Subject: Hand dispenser for our reagent bottles

We supply teaching and analytical laboratories. Their staff still pour acids and solvents into measuring cylinders, which is slow and splashes. We need a hand-operated bottle-top dispenser that stays on the bottle and delivers a set volume at each stroke. We expect to sell 20,000 a year. It is a premium product: clean contact and long service matter more than price.

It must deliver 1 to 10 mL in steps of 0.2 mL, and 10 mL must be right within 0.06 mL. Staff weigh deliveries, and must be able to correct the volume by 0.1 mL either way. Working it with water should take no more than 20 N.

It screws onto GL45 bottles with a 30 mm throat. Our 500 mL and 1 L bottles have their floors 170 to 235 mm below the rim, and the larger is 100 mm across. A vessel 150 mm wide must stand beside it with the spout over its middle. The shelves in our fume cupboards leave 330 mm above the rim, with the dispenser at its tallest. Keep it under 300 g, so that a nearly empty bottle stays steady.

The liquids are water, mineral acids and common organic solvents, at 15 to 40 °C. Parts that touch them must neither corrode nor taint them. The whole dispenser is steamed at 121 °C for 20 minutes; staff may partly open it for that.

Air must be cleared at the start without wasting reagent. The outlet must not siphon, and it must be possible to shut it off against a careless push. Users are not gentle: expect 15 N sideways at the top when it is fully extended, and a 25 N pull against the set volume, which must not shift.

# The design

**What the brief loads and limits**

The brief allows the hand 20 N. On a 12 mm piston (113 mm²) it makes 20 / 113 = 0.18 N/mm², so every wetted room is designed for 2 bar. I take 20 N sideways and 30 N against the volume stop, a little over the brief. The volume error allowed, 0.06 mL, is 0.6 %.

**Bore against height**

A piston pump meters by bore times stroke. With a 12 mm bore, 1 mL is 8.84 mm of travel, so a 0.2 mL step is 1.77 mm and the allowed error is 0.53 mm.

- A 16 mm bore would be shorter, but a step shrinks to 1 mm and the error to 0.3 mm, which is hard to set by eye.
- A 10 mm bore reads better but needs 39 mm more stroke. That counts twice when the pump is raised, and takes it from 296 to about 373 mm above the rim, past the shelf.

The cylinder is borosilicate glass, honed. A bore error of 0.01 mm changes the volume by 2 × 0.01 / 12 = 0.17 %, and a moulded bore with draft could not hold that along the stroke.

**Keeping the hand's load off the glass**

The sleeve is the handle. If it ran on the glass, 15 N at the raised top would put 15 × 256 = 3,840 N mm on a 15 mm tube of 12 mm bore. That is 20 MPa, against the 7 MPa usually allowed for this glass.

So a separate guard surrounds the cylinder: PPS with 40 % glass fibre, 19 mm outside and 17 inside. At 20 N its foot sees 20 × 248 / 242 mm³ = 20 MPa. Even if the 0.4 mm corner there raises this 2.5 times, to 51 MPa, such PPS breaks only at 150 MPa or more. By bending alone it moves about 0.6 mm at the top of the glass, and there is 1 mm of room. The foot's tilt on its PTFE seal and the play in the cup must fit in the other 0.4 mm, which has still to be worked out and tried. Cross ribs in the valve block carry the load on.

**A piston that seals and can be cleaned**

The piston is PTFE, with a 0.5 mm skirt and a lip 0.14 mm over the bore. A dry FKM O-ring behind the lip follows creep and wear. Drag should be about 8 N, an estimate still to be tested.

PTFE grows about 12 × 0.00013 × 100 = 0.16 mm in steam while the glass hardly moves, so the piston comes out for steaming: the piston seat unscrews from the sleeve. At the bottom the piston lands on the block, and its nose fills the riser down to the discharge port to drive out air.

**Setting and correcting the volume**

A stop inside the sleeve and a pointer outside are clamped through a slot by one knob. The stop rises with the sleeve until it meets a ring on the guard, so a lower knob gives a longer stroke. A screw spindle would be finer, but slow to run over 80 mm of setting. A 0.2 N m twist clamps with about 145 N; at a friction of 0.2 on two faces this holds 58 N.

For correction, the rod screws in the piston seat on a 1 mm pitch. A turn moves the landing point by 1 mm, or 0.113 mL. There are two turns each way, 0.226 mL, under the top cap. Head, rod and peg are one moulding in filled PP, so twisting the sleeve cannot change their length; an O-ring's friction holds the screwed setting.

**Valves and the three-way selector**

The upright intake valve closes by the weight of a 4 mm alumina ball. The discharge valve lies on its side, so it needs a spring. Twelve coils of 0.25 mm tantalum preloaded by 0.8 mm give about 0.09 N. On a 3.46 mm seat circle that is 0.09 bar, or some 0.9 m of water. The spout's tip lies only 22 mm below the rim, so it cannot siphon. Stainless wire would corrode in the acids.

Separate taps for spout and return could both be left open. One plug with three settings cannot: spout, back to the bottle for priming, and shut. A cylindrical PTFE plug would leak as it creeps, so this one is a 1:8 cone drawn in by a 30 N wave spring. Over 42 mm² of projected area that is 0.7 MPa, well above 2 bar. It can sink 1.2 mm, taking up 0.15 mm on the diameter; the spring then still gives 12 N, or 0.29 MPa.

**Reaching the vessel and the floor**

The spout stands 141 mm from the axis, on a hollow PP arm that slides down rails on the drum. The discharge tube is FEP, bent once at three diameters.

One fixed intake tube cannot suit both bottles without trimming. A 10 mm tube therefore slides on an 8 mm one, held by an O-ring gland. The return tube's outer edge is 13.5 mm from the axis, inside the 15 mm throat radius.

**Materials and how they are formed**

Most wetted mouldings are PFA, in corrosion-proof tools, with passages formed by straight pins. PP serves for the dry shells, in an autoclavable grade. At 20,000 a year moulds pay for nearly everything, which asks for even walls, draft and threads along the pull. The sleeve's slot and scale come from one slide.

PTFE cannot be melt-moulded, so piston, foot seals and selector plug are turned. The valve body's cone is bored after moulding, and the guard's bore is drilled. Tubes are cut from extrusion.

Balls, O-rings, wave spring, M4 bolt and threaded insert are bought. Wetted O-rings are FFKM.

**Building it up**

1. Fit ball and star in the intake valve and screw it into the block.
2. Drop on collar and drum and tighten the drum nut.
3. Stack seal, O-ring, glass, second seal and guard under the cylinder nut; add cover ring and vent plug.
4. Load the valve body, push it into the block and drop the clip.
5. Fit the discharge tube with its nozzle, closure cap and tether, then arm and lever.
6. Lower the sleeve with its volume stop over the guard and screw on the stop ring.
7. Screw in the piston seat with rod and piston; push on the tubes that hang in the bottle.
8. Leak-test, weigh deliveries, correct and snap on the top cap.

**Check against the brief**

- 1 to 10 mL in 0.2 mL steps: met, 46 marks.
- 10 mL within 0.06 mL: to be tested by weighing.
- Correction of 0.1 mL each way: met. Two turns give 0.226 mL each way, which leaves 0.226 − 0.1 = 0.126 mL for correction at the works; a pump that needs more there is not sold. With one turn, a works correction of more than 0.013 mL would eat into the staff's share.
- 20 N with water: to be tested; about 10 N expected.
- GL45 and 30 mm throat: met; the collar has the GL45 thread of 4 mm pitch, and the tubes reach 13.5 mm of the 15 mm radius.
- Floors 170 to 235 mm down: met, 151 to 261 mm, with 15 mm of overlap left at the longest. No stop keeps the outer tube from being pulled right off, so the intake tube must get a mark that shows the limit of 110 mm.
- 150 mm vessel beside a 100 mm bottle: met; 141 mm of reach against 125 needed.
- 330 mm above the rim: met, 296 mm raised.
- 300 g: met, 235 g.
- Acids and solvents: missed in part. Tantalum rules out hydrofluoric acid and strong alkalis. That acid etches the glass cylinder too, so the buyer must say whether it is needed. The closure cap is ETFE: PVDF would grip its cone more stiffly, but swells in ketones such as acetone. The ETFE cap's grip is to be tested. Suspensions are excluded too. Whether any wetted part taints the liquids is to be tested.
- Steam at 121 °C: to be tested, with the piston out.
- 15 to 40 °C and long service: to be tested. Price: not costed.
- No siphoning: met.
- Priming without waste: missed in part. The pump primes back into the bottle, but the discharge tube beyond the selector holds 12.6 mm² × 127 mm = 1.6 mL of air, so the first delivery falls short. A first stroke of 2 mL should fill the tube and push out 2 − 1.6 = 0.4 mL; whether it leaves bubbles is to be tested. Question for the buyer: may that 0.4 mL be discarded at each start?
- Shut-off: missed in part, the rest to be tested; with the selector shut or half turned, or the cap on, a push over 23 N can pass the 2 bar it is designed for, and acid could spray out. A relief valve that opens from the riser into the bottle below 2 bar must be added, and tried with hard pushes; its place in the block, its seat and its spring have still to be worked out.
- 15 N sideways: the guard bears 20 N by the sums above; the PFA block and the joints are to be tested.
- 25 N on the set volume: to be tested after steaming, since PP relaxes under the clamp.

Other trade-offs: about 0.07 mL of crevices stays unswept, by estimate. The cap and nozzle cones need ±0.035 mm. Reaching the discharge valve means taking off lever, arm and clip.

The model that follows still lacks the relief valve and the intake tube's mark. That holds up its release, as do the answers on hydrofluoric acid and the first stroke.

design.py (build123d, millimetres) builds the pieces and their assembly, and ends with product, the parts list, where each made piece names the folder of its shop programs. Its other words: bodies: what moves as one, the first standing still; joins: how the copies of a body hold; joints: a tree, each at 0 in the pose drawn; after: joints that move first; holds_by: the pair that keeps a setting, or hand, or load; lifted: off the floor for this move; stops: copies that meet at the end of a range; followers: pushed along until they touch; springs: their two ends; order: each copy with the way it comes from, and how far; show: about six seconds of the product at work; stands: false if it is held, hung or bolted down; mounted: what a wall, door or bench holds; comes_out: pulls right out; slings: cloth or cord fast to two bodies; in_place: wound, tied or threaded where it sits; limbs: a latch, tab or flap that bends as part of its piece; yearly: how many are made in a year; spec: the ratings, loads, sizes and flows of such a product; turn: leaves its place by turning; tolerances: datums, sizes and fits that matter, by piece. Part 1 of 2:

FILE: design.py
"""Bottle-top dispenser, 1 to 10 mL: a hand piston pump with a three-way selector, for GL45 bottles."""
from functools import cache
from math import cos, degrees, pi, radians, sin, tan

from build123d import *


DRAFT = 0.5
SLOPE = tan(radians(DRAFT))
PLAY = 0.15  # a side, between mouldings
TIGHT = 0.2  # on the diameter, in moulded push fits
SNUG = 0.05  # on the diameter, in what fingers push home
BARB = 0.1  # how far a barb stands over its push fit
FINE = 1  # pitch of the fine threads
STANDING = (Align.CENTER, Align.CENTER, Align.MIN)
HANGING = (Align.CENTER, Align.CENTER, Align.MAX)

# Heights over the collar's underside
RIM_Z, FLOOR_Z = 19, 54  # the bottle's rim and the cylinder's floor
DRUM_Z, DRUM_TOP, NECK_TOP = 24.5, 70.5, 75.3  # the neck clears the sleeve at its lowest calibration
PORT_Z = 47  # discharge port and vent
SLEEVE_Z, SEAM_Z = 75.5, 205.5
KNOB_Z, MARK_10_Z, SLOT_TOP = 88.2, 98, 189.5

# Cylinder and guard
BORE = 12
PER_ML = 1000 / (pi * BORE**2 / 4)
GLASS_D, GLASS_L, FLANGE_D, FLANGE_H = 15, 105, 22, 3.5
GUARD_D, GUIDE_D, FOOT_D, FOOT_H = 19, 12.6, 22, 6.6
GUARD_BORE = 17  # stays clear of the glass with 20 N sideways on the raised sleeve
FOOT_RING, SEAL_T, SEAL_BORE = 13, 1.2, 16.5  # O-ring 13 x 1.5, squeezed by a fifth
NECK_D = 21
GLASS_Z = FLOOR_Z + SEAL_T
GUARD_Z = GLASS_Z + FLANGE_H + SEAL_T
GUARD_ROOF = GLASS_Z + GLASS_L + 1 - GUARD_Z

# Piston; heights from its stop face. A cup whose thin skirt carries the lip, over an O-ring on the rod
PISTON_R, PISTON_L, SKIRT_Z, SKIRT_R = 5.9, 10.8, 6, 5.4
LIP_Z, LIP_FIT = 9.7, 0.14  # on the diameter, in the honed cylinder
LIP_RING, LIP_SEAT = 8, 8.3  # O-ring 8 x 1.5, squeezed by a sixth
PEG_D, PEG_BARB, PEG_LOW, PEG_LEDGE = 7, 0.3, 2.6, 4.2  # the rod's barbed peg
PEG_GROOVE_D, PEG_GROOVE_W, PEG_FLOOR, PEG_POINT = 7.8, 1.2, 1, 140  # its socket in the piston
FILLER_D, FILLER_L = 3.4, 5.5  # drives the air out of the riser, down to the discharge port
ROD_D, ROD_WEB = 10.4, 2.2
LIP_R = (BORE + LIP_FIT) / 2
PISTON_FLANK = [(PISTON_R, 0), (PISTON_R, LIP_Z - 1), (LIP_R, LIP_Z - 0.25), (LIP_R, LIP_Z + 0.25), (PISTON_R, PISTON_L)]
SKIRT_BORE = [(SKIRT_R + 0.15, PISTON_L), (SKIRT_R, PISTON_L - 0.4), (SKIRT_R, SKIRT_Z), (PEG_D / 2, SKIRT_Z)]

# Collar
GL45_D, GL45_PITCH = 45.3, 4  # GL45 cap thread
COLLAR_R, COLLAR_H = 26.8, 24
COLLAR_RIBS, RIB_R, RIB_OUT, RIB_H = 14, 3.2, 1.2, 16

# Valve block; heights from the bottle's rim
RIM_R, RIM_BORE_R, RIM_T = 21, 16, 2.5  # the flange that seals on the GL45 rim
HUB_R, HUB_H, DECK_R, DECK_T = 19.3, 5.2, 18.5, 2
CUP_D, CUP_H, CUP_PITCH, WEB_R, WEB_T = 27, 12, 1.5, 18, 2.2
DOG_W, DOG_R, DOG_H = 6, 16.5, 1.4  # lower than the drum's deck
INTAKE_D, INTAKE_TOP, RISER_D, SIDE_X, PORT_GAP, PORT_D = 12, 13, 4, 11, 12, 3
SOCKET_X, GLAND_X, NOSE_X, SOCKET_FLOOR = 18, 14.2, 12.7, 9  # from the pump's axis
CORD, RING_BORE, GLAND_D, GLAND_W = 1.5, 7, 9.6, 2.1  # O-ring 7 x 1.5, squeezed by a fifth
NOSE_D, SPIGOT_D, WAIST_D = 7.2, 9.4, 8.4
VENT_D, VENT_HEAD, VENT_HOLE, VENT_X = 7, 9.6, 2.8, 26.7
NUT_FLATS, DRUM_NUT_H, NUT_GAP = 32, 3.6, 0.6  # drum nut and cylinder nut share the cup's thread and one key
NUT_LOW = FLOOR_Z + DECK_T + DRUM_NUT_H + NUT_GAP - GUARD_Z - FOOT_H

# Drum, with the rails that carry the arm and the clip
DRUM_R, DRUM_WALL, PAD_R, MOUTH_R, LEDGE = 26.6, 2, 27.5, 24.6, 1.1
DRUM_H = DRUM_TOP - DRUM_Z
HOOK_Y, HOOK_W, HOOK_T, HOOK_BARB = 21.4, 8, 2.2, 0.6
RAIL_H, RAIL_X, RAIL_LIP, RAIL_STEM = 24, (30.2, 32.2), (5.9, 10.1), (7.1, 8.8)
CATCH_H, CATCH_DEPTH, CATCH_L = 3, 0.8, 2.6  # the arm's catches under the rails
CLIP_X, CLIP_T, CLIP_L, VALVE_FLANGE_R = 28.4, 1.6, 29, 5.7

# Check valves
BALL_D, SEAT_ANGLE, SEAT_MOUTH, DISCHARGE_LIFT = 4, 30, 4, 1
STAR_D, STAR_H, VANE_T, CAGE_D, CAGE_L = 7.4, 5, 1.1, 6.4, 7
INTAKE_THREAD, INTAKE_NECK, BARB_TOP = 11, 12, 16.5  # under the intake valve's top
INTAKE_FLATS, BARB_L, BARB_CONE, BARB_SHANK, BARB_CREST = 10, 7, 3, 6.3, 6.6  # for a 10 mm socket and a tube of bore 6
CHAMBER_D, CHAMBER_L, SEAT_L, WAY_D = 5.2, 16.5, 3.5, 2.4
SPRING_D, SPRING_WIRE, SPRING_COILS, SPRING_PRELOAD = 3.2, 0.25, 12, 0.8  # opens at 0.1 bar
CONE, BALL_RISE = tan(radians(SEAT_ANGLE)), BALL_D / 2 / sin(radians(SEAT_ANGLE))
INTAKE_THROAT, DISCHARGE_THROAT = CAGE_L + (CAGE_D - PORT_D) / 2 / CONE, SEAT_L - (SEAT_MOUTH - WAY_D) / 2 / CONE
INTAKE_BALL, DISCHARGE_BALL = CAGE_L + CAGE_D / 2 / CONE - BALL_RISE, SEAT_L - SEAT_MOUTH / 2 / CONE + BALL_RISE
INTAKE_LIFT = INTAKE_BALL - BALL_D / 2 - STAR_H
SPRING_START = DISCHARGE_BALL + ((BALL_D / 2) ** 2 - (SPRING_D / 2 - SPRING_WIRE) ** 2) ** 0.5
SPRING_L = CHAMBER_L - SPRING_START
BALL_STOP_D = 3.55  # between the ribs that stop the discharge ball
BALL_STOP = DISCHARGE_BALL + DISCHARGE_LIFT + (BALL_D**2 - BALL_STOP_D**2) ** 0.5 / 2

# Arm; heights from the discharge port. Rows: x, half width, top, depth of the crown, wall
ARM_LOW, ARM_DECK, ARM_END, ARM_WALL, SPOUT_X = -18.6, 14, -30.7, 1.8, -141
ARM_ROWS = [(-20, 12.2, 19.5, 12.5, ARM_WALL), (-35, 12.2, 19, 12.5, ARM_WALL), (-50, 12.1, 17.4, 12, ARM_WALL),
            (-65, 11.2, 15, 11, ARM_WALL), (-80, 9.6, 12.1, 9.3, ARM_WALL), (-95, 8, 9.4, 7.7, ARM_WALL),
            (-110, 6.6, 7, 6.3, ARM_WALL), (-125, 5.6, 4.9, 5.2, 1.7), (SPOUT_X, 5.3, 3.5, 5, 2.1)]
ARM_EDGE = [(-47, ARM_LOW), (-61, -15.6), (-70.5, -11.8), (-83.5, -8), (-96.5, -5.9), (-113, -4.4), (-122.5, -5), (-128, -7.5),
            (-133.5, -13.5), (-136, -22), (-136.5, ARM_END)]
WINDOW_EDGE = [(-126, 8), (-126.5, 3), (-128.5, -1), (-134, -5), (-139.5, -11), (-142.5, -16.5), (-145, -17.8), (-150, -18)]
DISH_R, DISH_ANGLE = 15, 16

# Selector; heights from the discharge port. A spring draws the plug's cone into its barrel
LEVER_X, LEVER_Z, SWING = -40, ARM_DECK + 0.2, 90
PLUG_D, PLUG_TAPER, PLUG_SINK = 9.5, 1 / 8, 1.2  # at the port; on the diameter; room to follow wear
BARREL_WALL, BARREL_LOW, BARREL_TOP, BARREL_STOCK = 2.3, -16.8, 8, 0.2
STEM_D, STEM_FIT, STEM_FLATS, STEM_LOW, STEM_TOP = 9, 0.02, (-2.4, 3.3), 13.2, 23  # unequal flats: the lever fits one way
GROOVE_W, GROOVE_FLOOR, PLUG_SCREW, PLUG_PITCH = 2.5, 2.3, 6, 0.75
WASHER_T, WAVE_D, WAVE_BORE, WAVE_H = 0.8, 10.8, 8, 2.1  # wave spring, 30 N at this height and 15 N/mm
PLUG_NUT_D, PLUG_NUT_H, PLUG_NUT_FLOOR = 12.8, 3.5, 1.8
PLUG_FOOT, CONE_TOP = BARREL_LOW + PLUG_SINK, BARREL_TOP + 0.5
PLUG_LOW = BARREL_LOW - WASHER_T - WAVE_H - PLUG_NUT_FLOOR
PLUG_THREAD_TOP = PLUG_FOOT - 1.5 * PLUG_PITCH

# Lever. Rows: z, the hub's centre and radius, the blade's width, the blend between them
LEVER_R, LEVER_H, BLADE_W, BLADE_TIP = 9.3, 14.5, 8, -29.5
LEVER_ROWS = [(0.8, 0, 8.8, 8.9, 3), (7.5, 1.2, 6.9, 8.45, 6), (LEVER_H, 3.2, 4.3, BLADE_W, 16)]
BLADE_EDGE = [(LEVER_R - 0.2, 1.2), (31, 9.5)]  # the blade's rising underside: radius, z
TRACK_R, LUG_H, LUG_ANGLE = 8, 2.2, 110  # the lever's stop lugs run in a track in the arm
FINGER_W, FINGER_T, FINGER_L, FINGER_BARB, DETENT = 3, 2.4, 4.7, 0.6, 0.5  # its spring finger hooks under the track's edge
FINGER_X = FINGER_T / 2 - TRACK_R - FINGER_BARB

# Discharge tube, closure cap and tether
TUBE_D, TUBE_WALL, BEND_R = 6, 1, 18
TUBE_END, NOZZLE_L, NOZZLE_BARB, ORIFICE = 4, 7, 4.5, 1.6
TIP_D, TIP_TAPER, TIP_GRIP, TIP_FIT, TIP_ROOM = 3.3, 0.06, 3.5, 0.02, 1.7  # the cap wedges on the nozzle's cone
TIP_LIMIT = 0.035  # each way on both cones, as close as a Luer's, so that the cap wedges before it bottoms
NIPPLE_D, NIPPLE_END, TUBE_SOCKET, TUBE_NUT_D, TUBE_NUT_L = 12, 18, 9, 16, 9.5
FERRULE_D, FERRULE_IN, FERRULE_L = 9, 3.5, 5
NIB_D, NIB_GAP, NIB_R, NIB_ANGLE = 3, 3, 13.8, 45  # two nibs in the arm snap under the tube's bend
NIB_X, NIB_Z = SPOUT_X + BEND_R - NIB_R * sin(radians(NIB_ANGLE)), NIB_R * cos(radians(NIB_ANGLE)) - BEND_R
TUBE_LEGS = (LEVER_X - TUBE_SOCKET - SPOUT_X - BEND_R, PORT_Z - BEND_R - TUBE_END)
CAP_TOP, CAP_H, CAP_D, CAP_NECK, CAP_OFF, CAP_SWING = 12.7, 19.2, 15.4, 12, 18, 30
CAP_FLUTES, CAP_FLUTE_TOP, CAP_BELLY = 10, -4.6, -11
STRAP_W, STRAP_T, STRAP_Z, EYE_D, SMALL_EYE_D, EYE_X = 3.6, 0.4, 10.4, 18, 10, -81
STRAP_RUN, STRAP_R, STRAP_RISE, STRAP_R2 = 31, 24, 65, 14
CAP_GROOVE = (CAP_TOP - STRAP_Z - STRAP_T / 2 - PLAY, CAP_TOP - STRAP_Z + STRAP_T / 2 + PLAY)

# Tubes in the bottle
SUCTION_D, SUCTION_WALL, SUCTION_L, GLAND_L = 8, 1, 135, 12
EXTENSION_D, EXTENSION_WALL, EXTENSION_DROP, EXTENSION_OUT, EXTENSION_CUT = 10, 0.8, 10, 110, 30
SLIDE_RING, SLIDE_CORD, SLIDE_GLAND, SLIDE_W = 7.5, 1, 9.6, 1.4  # O-ring 7.5 x 1, stretched on the tube and squeezed by a sixth
RETURN_D, RETURN_WALL, RETURN_IN, RETURN_GRIP, RETURN_L = 5, 1, 9.5, 3.5, 28

# Sleeve, its scale from 10 mL up to 1 mL, and the volume stop
SLEEVE_R, SLEEVE_TOP_R, SLEEVE_WALL, SLOT_W = 18, 19.5, 2.4, 5
SLEEVE_H = SEAM_Z - SLEEVE_Z
SLEEVE_DISH, SLEEVE_RIBS, SLEEVE_RIB_W = 3.6, 6, 1.2
TAPER = (SLEEVE_TOP_R - SLEEVE_R) / SLEEVE_H
TICKS, TICKS_PER_ML, TICK_W, TICK_DEPTH = 46, 5, 0.4, 0.25
TICK_START, TICK_ENDS = 6, (9.2, 10.5, 14)  # fifths, odd and even millilitres
POINTER_R, POINTER_T, POINTER_TIP = 7, 2.3, 8.5
KNOB_D, KNOB_TIP_D, KNOB_L, KNOB_FOOT, KNOB_FLUTES = 13.6, 11, 15.5, 0.4, 12
STOP_W, STOP_T, STOP_TOP, KEY_L, KEY_PLAY = 13, 5.8, 4.7, 5.8, 0.04
BOLT_D, BOLT_PITCH, BOLT_L, BOLT_FLATS, BOLT_HEAD = 4, 0.7, 16, 7, 2.8  # ISO 4017 M4 x 16
INSERT_D, INSERT_L = 5, 6
RING_R, RING_H, RING_SCREW, PIP_D, PIP_H = 15.5, 7, 16, 1.2, 0.3
STROKE = 10 * PER_ML + MARK_10_Z - (KNOB_Z + POINTER_R)  # the pointer stands just under the 10 mL mark
RING_Z = KNOB_Z + STOP_TOP + TAPER * (SLEEVE_WALL + STOP_T) + STROKE

# Piston seat, the rod's calibration head and the top cap; heights from the seam
TOP_R, SEAT_H, DOME_H, NAIL_GAP = 22.5, 12.3, 5.5, 0.6
TOP_MOUTH_R, SEAT_SCREW, SEAT_SCREW_L = 20.3, 35, 11
BEAD_R, BEAD_Z, BEAD_DEPTH, TABS, TAB_ANGLE, TAB_T = 15.2, -1.2, 0.55, 4, 45, 1.5
CAL_D, CAL_LOW, CAL_THREAD, CAL_SHANK, CAL_HEAD = 16, -11, 9, 19.5, 3
CAL_GLAND, CAL_LEDGE = 18.4, 0  # O-ring 16 x 1.5, squeezed by a fifth; the rod's thread stays below it
CAL_TURNS = 2  # each way, for the works' correction and the staff's
CAL_BOSS = CAL_LOW + CAL_SHANK - CAL_TURNS * FINE  # the head lands here after its last turn
CAL_TAPPED = CAL_LOW + CAL_THREAD - (CAL_TURNS + 0.5) * FINE  # the seat's thread ends here, short of the plain shank
ROD_L = SEAM_Z + CAL_LOW - FLOOR_Z


def spin(*points, on=Plane.XZ, mode=Mode.ADD):
    """Revolves an (r, z) profile about the plane's upright axis; a third figure rounds that corner."""
    with BuildSketch(on) as profile:
        Polygon(*[p[:2] for p in points], align=None)
        for r, z, radius in (p for p in points if len(p) == 3):
            fillet(profile.vertices().sort_by_distance((r, z, 0))[0], radius)
    return revolve(profile.sketch, Axis(on.origin, on.y_dir), mode=mode)


def along_x(way, z=0):
    """The plane for a profile whose axis runs along +x or -x at height z."""
    return Plane((0, 0, z), x_dir=(0, 1, 0), z_dir=(0, 0, -way))


def bead(r):
    """Profile points, from above, of the bead that holds the top cap, or of its groove: a gentle ramp on, a steep one off."""
    return (r + BEAD_DEPTH, BEAD_Z + 1.4), (r, BEAD_Z + 0.4), (r, BEAD_Z), (r + BEAD_DEPTH, BEAD_Z - 0.4)


def sector(radii, depth, angle):
    """A piece of a ring that hangs from z = 0, centred on +x."""
    with BuildPart() as piece:
        with BuildSketch(Plane.XZ.rotated((0, 0, -angle / 2))):
            with Locations((radii[0], 0)):
                Rectangle(radii[1] - radii[0], depth, align=(Align.MIN, Align.MAX))
        revolve(axis=Axis.Z, revolution_arc=angle)
    return piece.part


def sleeve_r(z):
    return SLEEVE_R + TAPER * (z - SLEEVE_Z)


def plug_r(z):
    return (PLUG_D + PLUG_TAPER * z) / 2


def plug_flank():
    """From below: screw, sealing cone, stem."""
    screw, stem = PLUG_SCREW / 2, STEM_D / 2
    return [(screw - 0.5, PLUG_LOW), (screw, PLUG_LOW + 0.5), (screw, PLUG_FOOT), (plug_r(PLUG_FOOT), PLUG_FOOT), (plug_r(CONE_TOP), CONE_TOP),
            (stem, CONE_TOP), (stem, STEM_TOP - 0.5), (stem - 0.5, STEM_TOP)]


def make_collar():
    """Its lip draws the block's flange down on the bottle's rim."""
    lip, r = RIM_Z + RIM_T + 0.1, GL45_D / 2
    with BuildPart() as collar:
        spin((r + 0.6, 0), (COLLAR_R, 0), (COLLAR_R - 0.3, COLLAR_H, 0.8), (HUB_R + PLAY, COLLAR_H), (HUB_R + PLAY, lip), (r - 0.3, lip, 1),
             (r, RIM_Z + 1), (r, 0.8))
        with PolarLocations(COLLAR_R + RIB_OUT - RIB_R, COLLAR_RIBS):
            add(collar_rib())
        Cylinder(r, RIM_Z + 1, align=STANDING, mode=Mode.SUBTRACT)
    return collar.part


def collar_rib():
    with BuildPart() as rib:
        spin((0, 0), (RIB_R, 0), (RIB_R - 0.25, RIB_H + RIB_R, RIB_R - 0.4), (0, RIB_H + RIB_R))
        split(bisect_by=Plane.YZ)
    return rib.part


def make_valve_block():
    """Origin on the bottle's rim. The riser feeds the cylinder and the discharge port; return and vent lead into the bottle."""
    floor, port, under = FLOOR_Z - RIM_Z, PORT_Z - RIM_Z, HUB_H - DECK_T
    with BuildPart() as block:
        spin((RIM_BORE_R, 0), (RIM_R - 0.05, 0), (RIM_R, RIM_T), (HUB_R, RIM_T), (HUB_R, HUB_H - 0.2), (8.2, HUB_H), (8.2, INTAKE_TOP + 1),
             (4.2, INTAKE_TOP + 2.2), (4.2, floor - 2.5), (DECK_R, floor - 2.2), (DECK_R, floor), (CUP_D / 2, floor), (CUP_D / 2, floor + CUP_H),
             (FOOT_D / 2 + 0.3, floor + CUP_H), (FOOT_D / 2 + PLAY, floor), (0, floor), (0, under), (RIM_BORE_R - 0.2, under))
        with BuildSketch(Plane.XY.offset(floor)):  # two dogs key the drum
            Rectangle(DOG_W, 2 * DOG_R)
            Circle(CUP_D / 2 - 1, mode=Mode.SUBTRACT)
        extrude(amount=DOG_H)
        with BuildSketch(Plane.XY.offset(HUB_H - 1)):  # three cross ribs carry side loads on the cylinder
            with GridLocations(SIDE_X, 0, 3, 1):
                Trapezoid(WEB_T, WEB_R, 89.3, align=(Align.CENTER, Align.MIN))
            mirror(about=Plane.XZ)
            Circle(WEB_R - 0.1, mode=Mode.INTERSECT)
        extrude(amount=floor - HUB_H)
        with BuildSketch(Plane.XZ):  # web that ties the side passages to the riser
            with Locations((0, HUB_H - 1)):
                Rectangle(2 * SIDE_X + 4, floor - HUB_H, align=(Align.CENTER, Align.MIN))
        extrude(amount=WEB_T / 2, both=True)
        for z in (port, port - PORT_GAP):
            spin((0, 7.2), (5.4, 7.4), (5.4, 12), (6.6, 13), (6.6, SOCKET_X - 0.1), (5, SOCKET_X), (0, SOCKET_X), on=along_x(-1, z))
        spin((0, 1), (3.8, 1), (3.8, 8), (0, 8), on=along_x(-1, port))
        spin((0, 7), (5.4, 7.5), (5.4, SOCKET_X - 0.1), (0, SOCKET_X), on=along_x(1, port))
        for x, r, top in ((-SIDE_X, 4.2, port - PORT_GAP - 2), (SIDE_X, 3.5, port)):
            with Locations((x, 0, under)):
                Cylinder(r, top - under, align=STANDING)
        add(block_ways(), mode=Mode.SUBTRACT)
        add(block_sockets(), mode=Mode.SUBTRACT)
    return block.part


def block_ways():
    """The upright passages: intake and riser, return, vent."""
    floor, port = FLOOR_Z - RIM_Z, PORT_Z - RIM_Z
    with BuildPart() as ways:
        spin((0, 0), (INTAKE_D / 2, 0), (INTAKE_D / 2, INTAKE_TOP), (RISER_D / 2 + 0.25, INTAKE_TOP), (RISER_D / 2, floor - 0.6),
             (RISER_D / 2 + 0.3, floor), (0, floor))
        r, grip, land = (RETURN_D - SNUG) / 2, (RETURN_D - TIGHT) / 2, RETURN_IN - RETURN_GRIP
        spin((0, 0), (r + 0.5, 0), (r + 0.5, HUB_H - DECK_T), (r, HUB_H - 1.6), (r, land - 0.7), (grip, land), (grip, RETURN_IN),
             (PORT_D / 2, RETURN_IN), (PORT_D / 2, port - PORT_GAP), (0, port - PORT_GAP), on=Plane.XZ.shift_origin((-SIDE_X, 0, 0)))
        with Locations((SIDE_X, 0, 0)):
            Cone(1.7, 1.3, port, align=STANDING)
    return ways.part


def block_sockets():
    """The level sockets: discharge and return, each with an O-ring gland, and the vent."""
    port = PORT_Z - RIM_Z
    nose = NOSE_D / 2 + PLAY
    mouth = [(nose - 0.1, SOCKET_FLOOR), (nose, GLAND_X), (GLAND_D / 2, GLAND_X), (GLAND_D / 2, SOCKET_X - 0.8),
             (GLAND_D / 2 + 0.35, SOCKET_X), (GLAND_D / 2 + 0.4, DECK_R), (0, DECK_R)]
    with BuildPart() as sockets:
        spin((0, 0), (PORT_D / 2, 0), (PORT_D / 2 + 0.1, SOCKET_FLOOR), *mouth, on=along_x(-1, port))
        spin((0, SOCKET_FLOOR), *mouth, on=along_x(-1, port - PORT_GAP))
        spin((0, 9.2), (VENT_D / 2, 9.2), (VENT_D / 2, SOCKET_X), (0, SOCKET_X), on=along_x(1, port))
    return sockets.part


def make_intake_valve():
    """Origin on the narrow land that seals in the block."""
    neck, shank, tip = INTAKE_NECK, BARB_SHANK / 2, -BARB_TOP - BARB_L
    with BuildPart() as valve:
        with BuildSketch(Plane.XY.offset(-neck)):
            RegularPolygon(INTAKE_FLATS / 2, 6, major_radius=False)
        extrude(amount=neck - BARB_TOP)
        spin((0, 0), (STAR_D / 2 + 0.8, 0), (INTAKE_D / 2, -0.6), (INTAKE_D / 2, -neck), (shank, -neck), (shank, tip + BARB_CONE + 0.4),
             (BARB_CREST / 2, tip + BARB_CONE), (shank - 0.4, tip), (0, tip))
        spin((0, 0), (STAR_D / 2, 0), (STAR_D / 2, -STAR_H), (CAGE_D / 2, -STAR_H), (CAGE_D / 2, -CAGE_L), (PORT_D / 2, -INTAKE_THROAT),
             (PORT_D / 2 + 0.2, tip), (0, tip), mode=Mode.SUBTRACT)
        with BuildSketch(Plane.XY.offset(-STAR_H)):  # ribs that guide the ball
            with PolarLocations(BALL_D / 2 + 0.1, 4):
                Rectangle(1.5, 1, align=(Align.MIN, Align.CENTER))
        extrude(amount=STAR_H - INTAKE_THROAT)
    return valve.part


def make_valve_star():
    """Four vanes that stop the intake ball and let the liquid pass. Origin on top."""
    with BuildPart() as star:
        with BuildSketch():
            Rectangle(2 * STAR_D, VANE_T)
            Rectangle(VANE_T, 2 * STAR_D)
            Circle((STAR_D + TIGHT) / 2, mode=Mode.INTERSECT)
        extrude(amount=-STAR_H)
    return star.part


def make_drum():
    """Its deck is keyed on the valve block and clamped there by the drum nut."""
    deck, port, pad = FLOOR_Z - DRUM_Z, PORT_Z - DRUM_Z, PORT_Z + ARM_LOW - DRUM_Z
    top_r, ledge = DRUM_R - SLOPE * DRUM_H, DRUM_H - LEDGE
    with BuildPart() as drum:
        with BuildSketch(Plane.YZ):  # the pad that the arm lies against
            with Locations((0, pad)):
                Trapezoid(2 * ARM_ROWS[0][1] + 0.6, ARM_DECK - ARM_LOW - 0.2, 90 - DRAFT, align=(Align.CENTER, Align.MIN))
            fillet(vertices().group_by(Axis.Y)[-1], 4)
        extrude(amount=-PAD_R - 1)
        Cone(PAD_R, PAD_R - SLOPE * DRUM_H, DRUM_H, align=STANDING, mode=Mode.INTERSECT)
        spin((0, 0), (DRUM_R, 0), (top_r, DRUM_H, 0.9), (0, DRUM_H))
        with BuildSketch(Plane.XY.offset(pad + CATCH_H)):
            Polygon((-25, RAIL_STEM[0]), (-25, RAIL_STEM[1]), (-RAIL_X[0], RAIL_STEM[1]), (-RAIL_X[0], RAIL_LIP[1]), (-RAIL_X[1], RAIL_LIP[1]),
                    (-RAIL_X[1], RAIL_LIP[0]), (-RAIL_X[0], RAIL_LIP[0]), (-RAIL_X[0], RAIL_STEM[0]), align=None)
        mirror(extrude(amount=RAIL_H, taper=DRAFT), Plane.XZ)
        with BuildSketch(Plane.XY.offset(pad + CATCH_H + RAIL_H)):  # posts that the arm's deck rests on
            with Locations((-25, 0)), GridLocations(0, sum(RAIL_STEM), 1, 2):
                Rectangle(RAIL_X[0] - 25, 1.2, align=(Align.MAX, Align.CENTER))
        extrude(amount=ARM_DECK - ARM_WALL - ARM_LOW - CATCH_H - RAIL_H, taper=DRAFT)
        spin((0, 20), (VENT_HEAD / 2 + 0.4, 20), (VENT_HEAD / 2 + 0.3, VENT_X), (0, VENT_X), on=along_x(1, port))
        add(drum_room(), mode=Mode.SUBTRACT)
        spin((0, deck + DECK_T), (MOUTH_R - 1.2, deck + DECK_T, 0.8), (MOUTH_R - 1.1, ledge), (MOUTH_R, ledge), (MOUTH_R, DRUM_H),
             (0, DRUM_H), mode=Mode.SUBTRACT)
        Cylinder(CUP_D / 2 + PLAY, DRUM_H, align=STANDING, mode=Mode.SUBTRACT)
        with Locations((0, 0, deck)):
            Box(DOG_W + 2 * PLAY, 2 * (DOG_R + PLAY), DECK_T, align=STANDING, mode=Mode.SUBTRACT)
        with Locations((0, 0, deck)), GridLocations(0, 2 * HOOK_Y - HOOK_T - HOOK_BARB, 1, 2):  # for the cover ring's hooks
            Box(HOOK_W + 2 * PLAY, HOOK_T + HOOK_BARB + 0.1, DECK_T, align=STANDING, mode=Mode.SUBTRACT)
        with BuildSketch(Plane.YZ):  # window for the valve body
            with Locations((0, port - PORT_GAP / 2)):
                SlotCenterToCenter(PORT_GAP, 2 * (VALVE_FLANGE_R + PLAY), rotation=90)
        extrude(amount=-PAD_R - 1, mode=Mode.SUBTRACT)
        spin((0, 0), (VENT_D / 2 + 0.4, 0), (VENT_D / 2 + 0.4, VENT_X), (0, VENT_X), on=along_x(1, port), mode=Mode.SUBTRACT)
    return drum.part


def drum_room():
    deck, r = FLOOR_Z - DRUM_Z, DRUM_R - DRUM_WALL
    with BuildPart() as room:
        spin((0, 0), (r, 0), (r - SLOPE * deck, deck, 1), (0, deck))
    return room.part


def make_cover_ring():
    """Origin level with the drum's top. Two hooks catch under the drum's deck; their ramps let it be prised off."""
    r, hole, catch = MOUTH_R - 0.2, NECK_D / 2 + PLAY, FLOOR_Z - DRUM_TOP
    with BuildPart() as ring:
        with BuildSketch(Plane.YZ):
            Polygon((HOOK_Y - HOOK_T, 0), (HOOK_Y, 0), (HOOK_Y, catch), (HOOK_Y + HOOK_BARB, catch - 0.3), (HOOK_Y + HOOK_BARB, catch - 0.8),
                    (HOOK_Y - 0.4, catch - 2.5), (HOOK_Y - HOOK_T + 0.2, catch - 2.5), align=None)
            mirror(about=Plane.YZ)
        extrude(amount=HOOK_W, both=True)
        with BuildSketch():
            Rectangle(HOOK_W, 4 * HOOK_Y)
        extrude(amount=2 * catch, taper=1, mode=Mode.INTERSECT)
        spin((hole, -LEDGE), (r, -LEDGE), (r, 0.7, 1), (hole, 0.9))
    return ring.part


def make_vent_plug():
    r, length = (VENT_D + TIGHT) / 2, VENT_X - SIDE_X - 2
    with BuildPart() as plug:
        spin((VENT_HOLE / 2 + 0.15, -length), (r - 0.3, -length), (r + BARB, 1.5 - length), (r, 1.8 - length), (r, 0), (VENT_HEAD / 2, 0),
             (VENT_HEAD / 2, 1.8, 0.6), (VENT_HOLE / 2, 1.8))
    return plug.part


def make_foot_seal():
    """One carries the glass, backs the O-ring and sets its squeeze; a second pads the flange under the guard."""
    with BuildPart() as seal:
        Cylinder(FOOT_D / 2, SEAL_T, align=STANDING)
        Hole(SEAL_BORE / 2)
    return seal.part


def make_cylinder():
    """Glass, with a flange at its foot and a lead-in for the piston."""
    with BuildPart() as cylinder:
        spin((BORE / 2, 0), (FLANGE_D / 2, 0, 0.8), (FLANGE_D / 2, FLANGE_H, 0.8), (GLASS_D / 2, FLANGE_H, 1), (GLASS_D / 2, GLASS_L),
             (BORE / 2 + 0.5, GLASS_L), (BORE / 2, GLASS_L - 2))
    return cylinder.part


def make_guard(drilled=True):
    """A stiff tube that takes the sleeve's side loads past the glass. Its foot presses on the flange; its top carries the stop ring."""
    shoulder, r, guide = RING_Z - GUARD_Z, GUARD_BORE / 2, GUIDE_D / 2
    top, cone = shoulder + RING_H, GUARD_ROOF + (r - guide - 0.3) / tan(radians(59))
    bore = [(r, GUARD_ROOF), (r, 0)] if drilled else [(r - 0.2 - SLOPE * GUARD_ROOF, GUARD_ROOF), (r - 0.1, 0)]
    with BuildPart() as guard:
        spin((FOOT_D / 2, 0), (FOOT_D / 2, FOOT_H), (GUARD_D / 2, FOOT_H, 0.4), (GUARD_D / 2, shoulder), (RING_SCREW / 2, shoulder),
             (RING_SCREW / 2, top), (guide + 0.4, top), (guide, top - 1.5), (guide + 0.3, cone), *bore)
        with Locations((0, 0, shoulder)), PolarLocations(RING_SCREW / 2 + 0.1, 2, start_angle=90):  # for the stop ring's pips
            Box(2 * PIP_D, PIP_D + 0.1, PIP_H + 0.1, align=(Align.MIN, Align.CENTER, Align.MAX), mode=Mode.SUBTRACT)
    return guard.part


def make_drum_nut():
    with BuildPart() as nut:
        with BuildSketch():
            RegularPolygon(NUT_FLATS / 2, 8, major_radius=False, rotation=22.5)
        extrude(amount=DRUM_NUT_H, taper=1)
        Hole(CUP_D / 2)
    return nut.part


def make_cylinder_nut():
    """Origin on the face that presses the guard's foot."""
    low, neck, hole = NUT_LOW, NECK_TOP - GUARD_Z - FOOT_H, GUARD_D / 2 + PLAY
    with BuildPart() as nut:
        with BuildSketch(Plane.XY.offset(low)):  # eight flats for the key
            RegularPolygon(NUT_FLATS / 2, 8, major_radius=False, rotation=22.5)
        extrude(amount=2.4 - low, taper=1)
        spin((0, 0), (NECK_D / 2 + 0.05, 0), (NECK_D / 2 - 0.05, neck), (0, neck))
        spin((0, low), (CUP_D / 2, low), (CUP_D / 2, 0), (hole, 0), (hole, neck), (0, neck), mode=Mode.SUBTRACT)
    return nut.part


def make_stop_ring():
    with BuildPart() as ring:
        spin((RING_SCREW / 2, 0), (RING_R, 0), (RING_R - 0.1, RING_H), (RING_R - 1.5, RING_H), (RING_R - 1.7, 2.2, 0.5),
             (RING_SCREW / 2 + 2.1, 2.2, 0.5), (RING_SCREW / 2 + 2, RING_H), (RING_SCREW / 2, RING_H))
        with GridLocations(RING_R + RING_SCREW / 2 + 0.4, 0, 2, 1):  # for a pin key; air passes here
            Hole(1.25)
        with GridLocations(0, (RING_SCREW + GUARD_D) / 2, 1, 2):  # pips that click into the guard as the ring comes tight
            Cone(PIP_D / 2 - PIP_H, PIP_D / 2, PIP_H, align=HANGING)
    return ring.part


def make_sleeve():
    """The grip. Its dished floor runs on the guard, and six straight ribs in its drafted bore run on the stop ring."""
    slot_low, slot_top = KNOB_Z - KEY_L - SLEEVE_Z, SLOT_TOP - SLEEVE_Z
    hole, bore_top = GUARD_D / 2 + PLAY, SLEEVE_H - SEAT_SCREW_L - 2
    with BuildPart() as ticks:
        with BuildSketch(Plane.XZ):
            for k in range(TICKS):
                end = TICK_ENDS[2 if k % (2 * TICKS_PER_ML) == 0 or k == TICKS - 1 else k % TICKS_PER_ML == 0]
                with Locations((-TICK_START, MARK_10_Z - SLEEVE_Z + k * PER_ML / TICKS_PER_ML)):
                    Rectangle(end - TICK_START, TICK_W, align=(Align.MAX, Align.CENTER))
        extrude(amount=TOP_R)
        Cone(SLEEVE_R - TICK_DEPTH, SLEEVE_TOP_R - TICK_DEPTH, SLEEVE_H, align=STANDING, mode=Mode.SUBTRACT)
    with BuildPart() as sleeve:
        spin((hole, SLEEVE_DISH), (SLEEVE_R - 3, 0), (SLEEVE_R, 0, 1.6), (SLEEVE_TOP_R, SLEEVE_H), (SEAT_SCREW / 2, SLEEVE_H),
             (SEAT_SCREW / 2, bore_top + 1.5), (sleeve_r(SLEEVE_Z + bore_top) - SLEEVE_WALL, bore_top),
             (sleeve_r(SLEEVE_Z + 2.2) - SLEEVE_WALL, 2.2, 0.6), (hole, SLEEVE_DISH + 2.6))
        with BuildSketch(Plane.XY.offset(bore_top)):
            with PolarLocations(RING_R + 0.3, SLEEVE_RIBS):
                RectangleRounded(1.7, SLEEVE_RIB_W, 0.4, align=(Align.MIN, Align.CENTER))
        extrude(amount=slot_low - bore_top)
        with BuildSketch(Plane.XZ):
            with Locations((0, slot_top - SLOT_W / 2)):
                Circle(SLOT_W / 2)
                Rectangle(SLOT_W, slot_top - SLOT_W / 2 - slot_low, align=(Align.CENTER, Align.MAX))
        extrude(amount=TOP_R, mode=Mode.SUBTRACT)
        add(ticks.part, mode=Mode.SUBTRACT)
    return sleeve.part


def make_piston_seat():
    """Origin on the seam. It screws into the sleeve and carries the piston rod."""
    low, r, boss = -SEAT_SCREW_L, SEAT_SCREW / 2, CAL_D / 2 + 2.7
    with BuildPart() as seat:
        spin((CAL_D / 2, low), (r - 0.8, low), (r, low + 0.8), (r, 0), (SLEEVE_TOP_R, 0, 0.3), (SLEEVE_TOP_R + 0.2, 4, 9),
             (TOP_R - 0.1, 8.5, 4), (TOP_R, SEAT_H), (TOP_MOUTH_R, SEAT_H), (TOP_MOUTH_R - 0.1, 8.4), (r - 0.2, 4), *bead(BEAD_R),
             (r - 1.9, low + 2.2, 1), (boss + 0.2, low + 2.2, 1), (boss, CAL_BOSS), (CAL_GLAND / 2 + 0.3, CAL_BOSS), (CAL_GLAND / 2, 2),
             (CAL_GLAND / 2, CAL_LEDGE), (CAL_D / 2 + PLAY, CAL_LEDGE), (CAL_D / 2 + PLAY, CAL_TAPPED), (CAL_D / 2, CAL_TAPPED))
        with BuildSketch(Plane.XY.offset(low + 1)):  # ribs, which hold the piece while its core unscrews
            with PolarLocations(boss - 0.5, 4):
                Rectangle(3.6, 1.3, align=(Align.MIN, Align.CENTER))
        extrude(amount=5, taper=1)
    return seat.part


def make_top_cap():
    """Origin on the seat's rim. Four springy tabs snap under the seat's bead; a fingernail goes into the gap under the rim."""
    r, wall, stop = TOP_MOUTH_R - PLAY, 2.3, CAL_LOW + CAL_SHANK + CAL_HEAD + CAL_TURNS * FINE - SEAT_H
    crest, root, tip = BEAD_R - 0.05 + BEAD_DEPTH, SEAT_H + 3, BEAD_Z - 2
    with BuildPart() as cap:
        with BuildSketch(Plane.XZ):
            with BuildLine():
                top = TangentArc((0, DOME_H), (TOP_R - 0.9, 2.3), tangent=(1, 0))
                rim = ThreePointArc(top @ 1, (TOP_R - 0.2, 1.8), (TOP_R, 1))
                under = TangentArc((0, DOME_H - wall), (r - 1.5, 0.8), tangent=(1, 0))
                Polyline(rim @ 1, (TOP_R - 0.2, NAIL_GAP), (r + 0.9, NAIL_GAP), (r + 0.8, 0), (r, 0), (r - 0.1, -2), (r - 1.3, -2), under @ 1)
                Line(top @ 0, under @ 0)
            make_face()
            with Locations((CAL_D / 2 - 0.5, stop)):  # a ring that stops the rod's head
                Trapezoid(1.2, DOME_H - 2 - stop, 92, align=(Align.CENTER, Align.MIN))
        revolve(axis=Axis.Z)
        with BuildSketch(Plane.XZ.shift_origin((0, 0, -SEAT_H))):
            Polygon((crest + 0.15, root), *bead(BEAD_R - 0.05), (crest, BEAD_Z - 0.7), (BEAD_R - 0.2, tip), (crest - TAB_T + 0.05, tip),
                    (crest - TAB_T - 0.12, root), align=None)
        tab = revolve(axis=Axis.Z, revolution_arc=TAB_ANGLE, mode=Mode.PRIVATE)
        with PolarLocations(0, TABS, start_angle=(360 / TABS - TAB_ANGLE) / 2):
            add(tab)
    return cap.part


def make_piston_rod():
    """Same origin as the piston. Barbed peg, O-ring seat, ribbed shank and calibration head are one piece, so no twist alters its length."""
    r, peg, seat, shank = ROD_D / 2, PEG_D / 2, LIP_SEAT / 2, PISTON_L + ROD_WEB
    head, top = ROD_L + CAL_SHANK, ROD_L + CAL_SHANK + CAL_HEAD
    with BuildPart() as rod:
        with BuildSketch(Plane.XY.offset(shank - 0.5)):
            Trapezoid(ROD_WEB, ROD_D, 89, align=(Align.CENTER, Align.MIN))
            mirror(about=Plane.XZ)
            Rectangle(ROD_D + 1, ROD_WEB)
            Circle(r - 0.05, mode=Mode.INTERSECT)
        extrude(amount=ROD_L - shank + 1)
        spin((1.8, PEG_LOW), (peg - 0.2, PEG_LOW), (peg + PEG_BARB, PEG_LEDGE - 0.2), (peg + PEG_BARB, PEG_LEDGE), (peg, PEG_LEDGE), (peg, SKIRT_Z),
             (seat + 0.5, SKIRT_Z), (seat + 0.5, PISTON_L - GLAND_W), (seat, PISTON_L - GLAND_W), (seat, PISTON_L), (r, PISTON_L), (r, shank - 0.1),
             (0, shank), (0, PISTON_L), (1.7, PISTON_L))
        spin((0, ROD_L - 0.1), (CAL_D / 2 - 0.6, ROD_L), (CAL_D / 2, ROD_L + 0.6), (CAL_D / 2, head), (CAL_GLAND / 2 + 1.3, head),
             (CAL_GLAND / 2 + 1.3, top), (r + 0.2, top), (r, ROD_L + 2.5, 1), (0, ROD_L + 2.5))
        with Locations((0, 0, top)):  # coin slot
            Box(2 * CAL_D, 2.2, 1.8, align=HANGING, mode=Mode.SUBTRACT)
    return rod.part


def make_piston():
    """Origin on its stop face. The rod's barb snaps into the groove in its socket."""
    r, groove, low = PEG_D / 2, PEG_GROOVE_D / 2, PEG_LEDGE - PEG_GROOVE_W
    with BuildPart() as piston:
        spin((0, -FILLER_L), (FILLER_D / 2, -FILLER_L), (FILLER_D / 2, 0), *PISTON_FLANK, *SKIRT_BORE, (r, PEG_LEDGE), (groove, PEG_LEDGE),
             (groove, low), (r, low), (r, PEG_FLOOR + r / tan(radians(PEG_POINT / 2))), (0, PEG_FLOOR))
    return piston.part


def slot_keys(play=0):
    """The two keys that run in the slot, above and below the bolt."""
    with BuildSketch() as keys:
        with Locations((0, (STOP_TOP - KEY_L) / 2)):
            RectangleRounded(SLOT_W + 2 * (play - KEY_PLAY), STOP_TOP + KEY_L + 2 * play, 0.3)
        Rectangle(SLOT_W + 1, BOLT_D + 1.8 - 2 * play, mode=Mode.SUBTRACT)
    return keys.sketch


def make_pointer():
    """Origin where the bolt leaves the sleeve; z outward, y up. Its flat top and corner are read against the scale."""
    with BuildPart() as pointer:
        with BuildSketch(Plane.XY.offset(POINTER_T)):
            Circle(POINTER_R)
            Polygon((0, 0), (0, POINTER_R), (-POINTER_TIP, POINTER_R), (-POINTER_TIP, POINTER_R - 0.6), (-POINTER_R + 0.2, 3),
                    (-POINTER_R + 0.2, 0), align=None)
        extrude(amount=-3 * POINTER_T)
        with Locations((0, 0, -SLEEVE_TOP_R)):
            Cylinder(SLEEVE_TOP_R, 4 * POINTER_R, rotation=(90, 0, 0), mode=Mode.SUBTRACT)
        extrude(slot_keys(0.1), amount=1.1, both=True, mode=Mode.SUBTRACT)
        Hole(BOLT_D / 2 + 0.1)
    return pointer.part


def make_inner_stop():
    """Same origin as the pointer. It holds the bolt's head, and its top meets the stop ring."""
    r, back = SLEEVE_R - SLEEVE_WALL, -SLEEVE_WALL - STOP_T
    with BuildPart() as stop:
        with BuildSketch(Plane.XY.offset(back)):
            with Locations((0, STOP_TOP)):
                Rectangle(STOP_W, STOP_TOP + KEY_L, align=(Align.CENTER, Align.MAX))
        extrude(amount=STOP_T + 1)
        with Locations((0, 0, -SLEEVE_R)):
            Cylinder(r, 4 * KEY_L, rotation=(90, 0, 0), mode=Mode.INTERSECT)
        extrude(Plane.XY.offset(-SLEEVE_WALL - 1) * slot_keys(), amount=SLEEVE_WALL + 1.7)
        with BuildSketch(Plane.XY.offset(back)):
            RegularPolygon((BOLT_FLATS - 0.09) / 2, 6, major_radius=False)  # a light fit, since filled PP bears little strain
        extrude(amount=BOLT_HEAD, mode=Mode.SUBTRACT)
        Hole(BOLT_D / 2 + 0.1)
    return stop.part


def make_knob():
    r, tip = KNOB_D / 2, KNOB_TIP_D / 2
    with BuildPart() as flute:
        with Locations(Location((r + 0.1, 0, 1.6), (0, -degrees((r - tip) / KNOB_L) - 1, 0))):
            Cone(0.85, 1, KNOB_L, align=STANDING)
    with BuildPart() as knob:
        spin((INSERT_D / 2, 0), (r - 1, 0), (r - 0.9, KNOB_FOOT), (r, KNOB_FOOT), (tip, KNOB_L - 0.4, 1.2), (0, KNOB_L), (0, KNOB_L - 2),
             (BOLT_D / 2 + 0.2, KNOB_L - 2), (BOLT_D / 2 + 0.3, INSERT_L + 1), (INSERT_D / 2, INSERT_L + 1))
        with PolarLocations(0, KNOB_FLUTES):
            add(flute.part, mode=Mode.SUBTRACT)
    return knob.part


def plug_bore(stock=0):
    with BuildPart() as bore:
        spin((0, BARREL_LOW), (plug_r(BARREL_LOW) - stock, BARREL_LOW), (plug_r(BARREL_TOP) - stock, BARREL_TOP), (0, BARREL_TOP))
    return bore.part


def make_valve_body(stock=0):
    """Origin on the plug's axis at the discharge port. The upper spigot holds the discharge valve, the lower one leads back."""
    tip, shoulder, flange = -LEVER_X - NOSE_X, -LEVER_X - GLAND_X - GLAND_W, -LEVER_X - CLIP_X + PLAY
    nose, tube = NOSE_D / 2, (TUBE_D - TIGHT) / 2
    spigot = [(SPIGOT_D / 2, shoulder), (nose, shoulder), (nose, tip - 0.6), (nose - 0.2, tip), (0, tip)]
    with BuildPart() as body:
        spin((0, BARREL_LOW), (plug_r(BARREL_LOW) + BARREL_WALL, BARREL_LOW), (plug_r(BARREL_TOP) + BARREL_WALL, BARREL_TOP), (0, BARREL_TOP))
        for z in (0, -PORT_GAP):
            spin((0, 0), (WAIST_D / 2, 0), (WAIST_D / 2, flange + 1), (SPIGOT_D / 2, flange + 1), *spigot, on=along_x(1, z))
        with BuildSketch(Plane.YZ.offset(flange)):  # the clip bears on this flange
            with Locations((0, -PORT_GAP / 2)):
                SlotCenterToCenter(PORT_GAP, 2 * VALVE_FLANGE_R, rotation=90)
        extrude(amount=2.2)
        spin((0, 0), (WAIST_D / 2, 0), (WAIST_D / 2, TUBE_SOCKET - 1), (NIPPLE_D / 2, TUBE_SOCKET + 0.5), (NIPPLE_D / 2, NIPPLE_END),
             (0, NIPPLE_END), on=along_x(-1))
        add(plug_bore(stock), mode=Mode.SUBTRACT)
        spin((0, 0), (WAY_D / 2 - 0.1, 0), (WAY_D / 2, tip - CHAMBER_L), (SPRING_D / 2 + 0.15, tip - CHAMBER_L),
             (SPRING_D / 2 + 0.2, tip - CHAMBER_L + 2), (CHAMBER_D / 2 - 0.1, tip - CHAMBER_L + 3), (CHAMBER_D / 2, tip - SEAT_L),
             (CHAMBER_D / 2, tip), (0, tip), on=along_x(1), mode=Mode.SUBTRACT)
        with BuildSketch(Plane.YZ.offset(tip - BALL_STOP)):  # ribs that guide the spring and stop the ball while the coils are open
            with PolarLocations(BALL_STOP_D / 2, 4, start_angle=45):
                Rectangle(1.5, 1, align=(Align.MIN, Align.CENTER))
        extrude(amount=BALL_STOP - CHAMBER_L, taper=-DRAFT)
        spin((0, 0), (WAY_D / 2, 0), (WAY_D / 2 + 0.5, tip), (0, tip), on=along_x(1, -PORT_GAP), mode=Mode.SUBTRACT)
        spin((0, 0), (WAY_D / 2, 0), (WAY_D / 2 + 0.1, TUBE_SOCKET), (tube, TUBE_SOCKET), (tube, NIPPLE_END - FERRULE_IN),
             (TUBE_D / 2 + 0.4, NIPPLE_END - FERRULE_IN), (FERRULE_D / 2, NIPPLE_END), (0, NIPPLE_END), on=along_x(-1), mode=Mode.SUBTRACT)
    return body.part


def make_discharge_seat():
    """Origin on the spigot's tip; z runs with the flow."""
    r = (CHAMBER_D + TIGHT) / 2
    with BuildPart() as seat:
        spin((WAY_D / 2 + 0.1, SOCKET_FLOOR - NOSE_X), (NOSE_D / 2 - 0.3, SOCKET_FLOOR - NOSE_X), (NOSE_D / 2 - 0.2, 0), (r, 0), (r, SEAT_L),
             (SEAT_MOUTH / 2, SEAT_L), (WAY_D / 2, DISCHARGE_THROAT))
    return seat.part


def make_spring():
    # Drawn as the room that its coils take
    with BuildPart() as spring:
        Cylinder(SPRING_D / 2, SPRING_L, align=STANDING)
        Hole(SPRING_D / 2 - SPRING_WIRE)
    return spring.part


def make_selector_plug():
    """The cross hole feeds the spout; a quarter turn brings the groove over the discharge and return ports."""
    with BuildPart() as plug:
        spin((0, PLUG_LOW), *plug_flank(), (0, STEM_TOP))
        Cylinder(WAY_D / 2, 2 * PLUG_D, rotation=(0, 90, 0), mode=Mode.SUBTRACT)
        with BuildSketch(Plane.XZ.offset(-GROOVE_FLOOR)):
            with Locations((0, -PORT_GAP / 2)):
                SlotCenterToCenter(PORT_GAP, GROOVE_W, rotation=90)
            with Locations((0, PLUG_FOOT - 0.1)):  # flat that turns the washer
                Rectangle(PLUG_D, PLUG_D, align=(Align.CENTER, Align.MAX))
        extrude(amount=-PLUG_D, mode=Mode.SUBTRACT)
        with Locations((STEM_FLATS[0] - STEM_D / 2, 0, STEM_LOW), (STEM_FLATS[1] + STEM_D / 2, 0, STEM_LOW)):
            Box(STEM_D, STEM_D, STEM_TOP, align=STANDING, mode=Mode.SUBTRACT)
    return plug.part


def make_plug_washer():
    """Keyed to the plug, so that its rubbing on the barrel cannot undo the nut. Origin on top."""
    with BuildPart() as washer:
        with BuildSketch():
            Circle(PLUG_NUT_D / 2)
            Circle(PLUG_SCREW / 2 + 0.05, mode=Mode.SUBTRACT)
            with Locations((0, GROOVE_FLOOR + 0.05)):
                Rectangle(PLUG_SCREW, 1, align=(Align.CENTER, Align.MIN))
        extrude(amount=-WASHER_T)
    return washer.part

def make_plug_nut():
    """Origin on its underside. The wave spring lies in its groove."""
    r, top, outer, inner = PLUG_NUT_D / 2, PLUG_NUT_H, WAVE_D / 2 + PLAY, WAVE_BORE / 2 - 0.1
    with BuildPart() as nut:
        spin((PLUG_SCREW / 2, 0), (r - 1, 0), (r - 0.05, 1.4), (r, top), (outer, top), (outer, PLUG_NUT_FLOOR), (inner, PLUG_NUT_FLOOR), (inner, top),
             (PLUG_SCREW / 2, top))
        Box(2 * r - 3, 1.2, 0.8, align=STANDING, mode=Mode.SUBTRACT)  # for a forked driver
    return nut.part


def detent(play=0):
    """The vee on the lever's finger, or its notch in the arm."""
    with BuildSketch() as vee:
        with Locations(Location((1 - TRACK_R - DETENT - play, 0), 90)):
            Trapezoid(2, 1, 55, align=(Align.CENTER, Align.MIN))
    return vee.sketch


def lever_finger():
    """Hangs from the lever's roof. The track's edge runs in its groove, where the vee clicks into each setting."""
    out, edge, under = TRACK_R + FINGER_BARB, TRACK_R - 0.1, ARM_DECK - ARM_WALL - LEVER_Z
    with BuildPart() as finger:
        with BuildSketch(Plane.XY.offset(-FINGER_L)):
            with Locations((-out, 0)):
                RectangleRounded(FINGER_T, FINGER_W, 0.4, align=(Align.MIN, Align.CENTER))
        extrude(amount=FINGER_L + LEVER_H - 1.5, taper=-DRAFT)
        spin((edge, 0), (out + 1, 0), (out + 1, under - 1.3), (edge, under), mode=Mode.SUBTRACT)
        spin((edge - 0.1, -FINGER_L), (out + 1, -FINGER_L), (out + 1, 3.4 - FINGER_L), mode=Mode.SUBTRACT)
        extrude(detent(), amount=under - 0.6)
    return finger.part


def make_lever():
    """Origin on its underside. A round hub that blends into a hollow blade."""
    tip = BLADE_TIP + BLADE_W / 2
    with BuildPart() as lever:
        for z, x, r, width, blend in LEVER_ROWS:
            with BuildSketch(Plane.XY.offset(z)) as section:
                with Locations((x, 0)):
                    Circle(r)
                    Rectangle(x - tip, width, align=(Align.MAX, Align.CENTER))
                with Locations((tip, 0)):
                    Circle(width / 2)
                fillet(section.vertices().filter_by(lambda v: abs(v.Y) > 1).group_by(Axis.X)[-1], blend)
        loft()
        fillet(lever.edges().group_by(Axis.Z)[-1], 0.9)
        spin((BLADE_EDGE[0][0], 0), *BLADE_EDGE, (BLADE_EDGE[1][0], 0), mode=Mode.SUBTRACT)
        spin((0, 0), (LEVER_R, 0), (LEVER_R - 0.1, 1, 0.4), (0, 1))
        add(sector((STEM_D / 2 + 0.6, TRACK_R - 0.2), LUG_H, LUG_ANGLE), rotation=(0, 0, 180))
        with BuildSketch() as pocket:  # in the blade; it parts the lug in two
            with Locations((BLADE_TIP + 1.5, 0)):
                Rectangle(-BLADE_TIP - STEM_D / 2 - 1.2, BLADE_W - 2.5, align=(Align.MIN, Align.CENTER))
            fillet(pocket.vertices().group_by(Axis.X)[0], 2.5)
        extrude(amount=LEVER_H - 2, taper=DRAFT, mode=Mode.SUBTRACT)
        extrude(pocket.sketch, amount=-LUG_H, mode=Mode.SUBTRACT)
        with BuildSketch():  # socket; its fit is so light that the spring draws the stem down as the cone beds in
            Circle((STEM_D - STEM_FIT) / 2)
            with Locations((sum(STEM_FLATS) / 2, 0)):
                Rectangle(STEM_FLATS[1] - STEM_FLATS[0] - STEM_FIT, 2 * STEM_D, mode=Mode.INTERSECT)
        extrude(amount=STEM_TOP - LEVER_Z + 0.6, mode=Mode.SUBTRACT)
        with Locations((sum(STEM_FLATS) / 2, 0, 0)):  # cored out above the socket and behind it
            Cone(2.8, 2.6, LEVER_H - 2, align=STANDING, mode=Mode.SUBTRACT)
        with BuildSketch():
            with Locations((STEM_FLATS[1] + 2.1, 0)):
                RectangleRounded(2, 5, 0.7)
        extrude(amount=LEVER_H - 3, taper=1, mode=Mode.SUBTRACT)
        with BuildSketch():  # pockets beside the socket
            with Locations((0.6, 0)), GridLocations(0, STEM_D + 3.4, 1, 2):
                RectangleRounded(4.4, 1.4, 0.5)
        extrude(amount=3, taper=2, mode=Mode.SUBTRACT)
        add(lever_finger())
    return lever.part


@cache
def arm_body(depth):
    """The arm's form, run on below its edge: depth 0 is the outside, 1 the inside."""
    low, sections = ARM_END - 3, []
    for x, half, top, crown, wall in ARM_ROWS:
        w, side, rise = half - depth * wall, top - crown, (crown - depth * wall) * 4 / 3
        foot, head = w + SLOPE * (side - low), w - SLOPE * rise
        with BuildLine(Plane.YZ.offset(x)) as section:
            Bezier((w, side), (head, side + rise), (-head, side + rise), (-w, side))
            Polyline((-w, side), (-foot, low), (foot, low), (w, side))
        sections.append(Face(section.wire()))
    deck = ARM_DECK - depth * ARM_WALL
    with BuildPart() as body:
        loft(sections)
        with BuildSketch(Plane.YZ.offset(SPOUT_X)):  # round nose
            Polygon((0, low), (foot, low), (w, side), (0, side), align=None)
        revolve(axis=Axis((SPOUT_X, 0, 0), (0, 0, 1)), revolution_arc=180)
        for z, r in ((deck, DISH_R), (deck + 7, DISH_R + 7 / tan(radians(DISH_ANGLE)))):  # the dish that the lever swings in
            with BuildSketch(Plane.XY.offset(z)):
                with Locations((LEVER_X / 2, 0)):
                    SlotCenterToCenter(-LEVER_X, 2 * r)
        loft(mode=Mode.SUBTRACT)
    return body.part
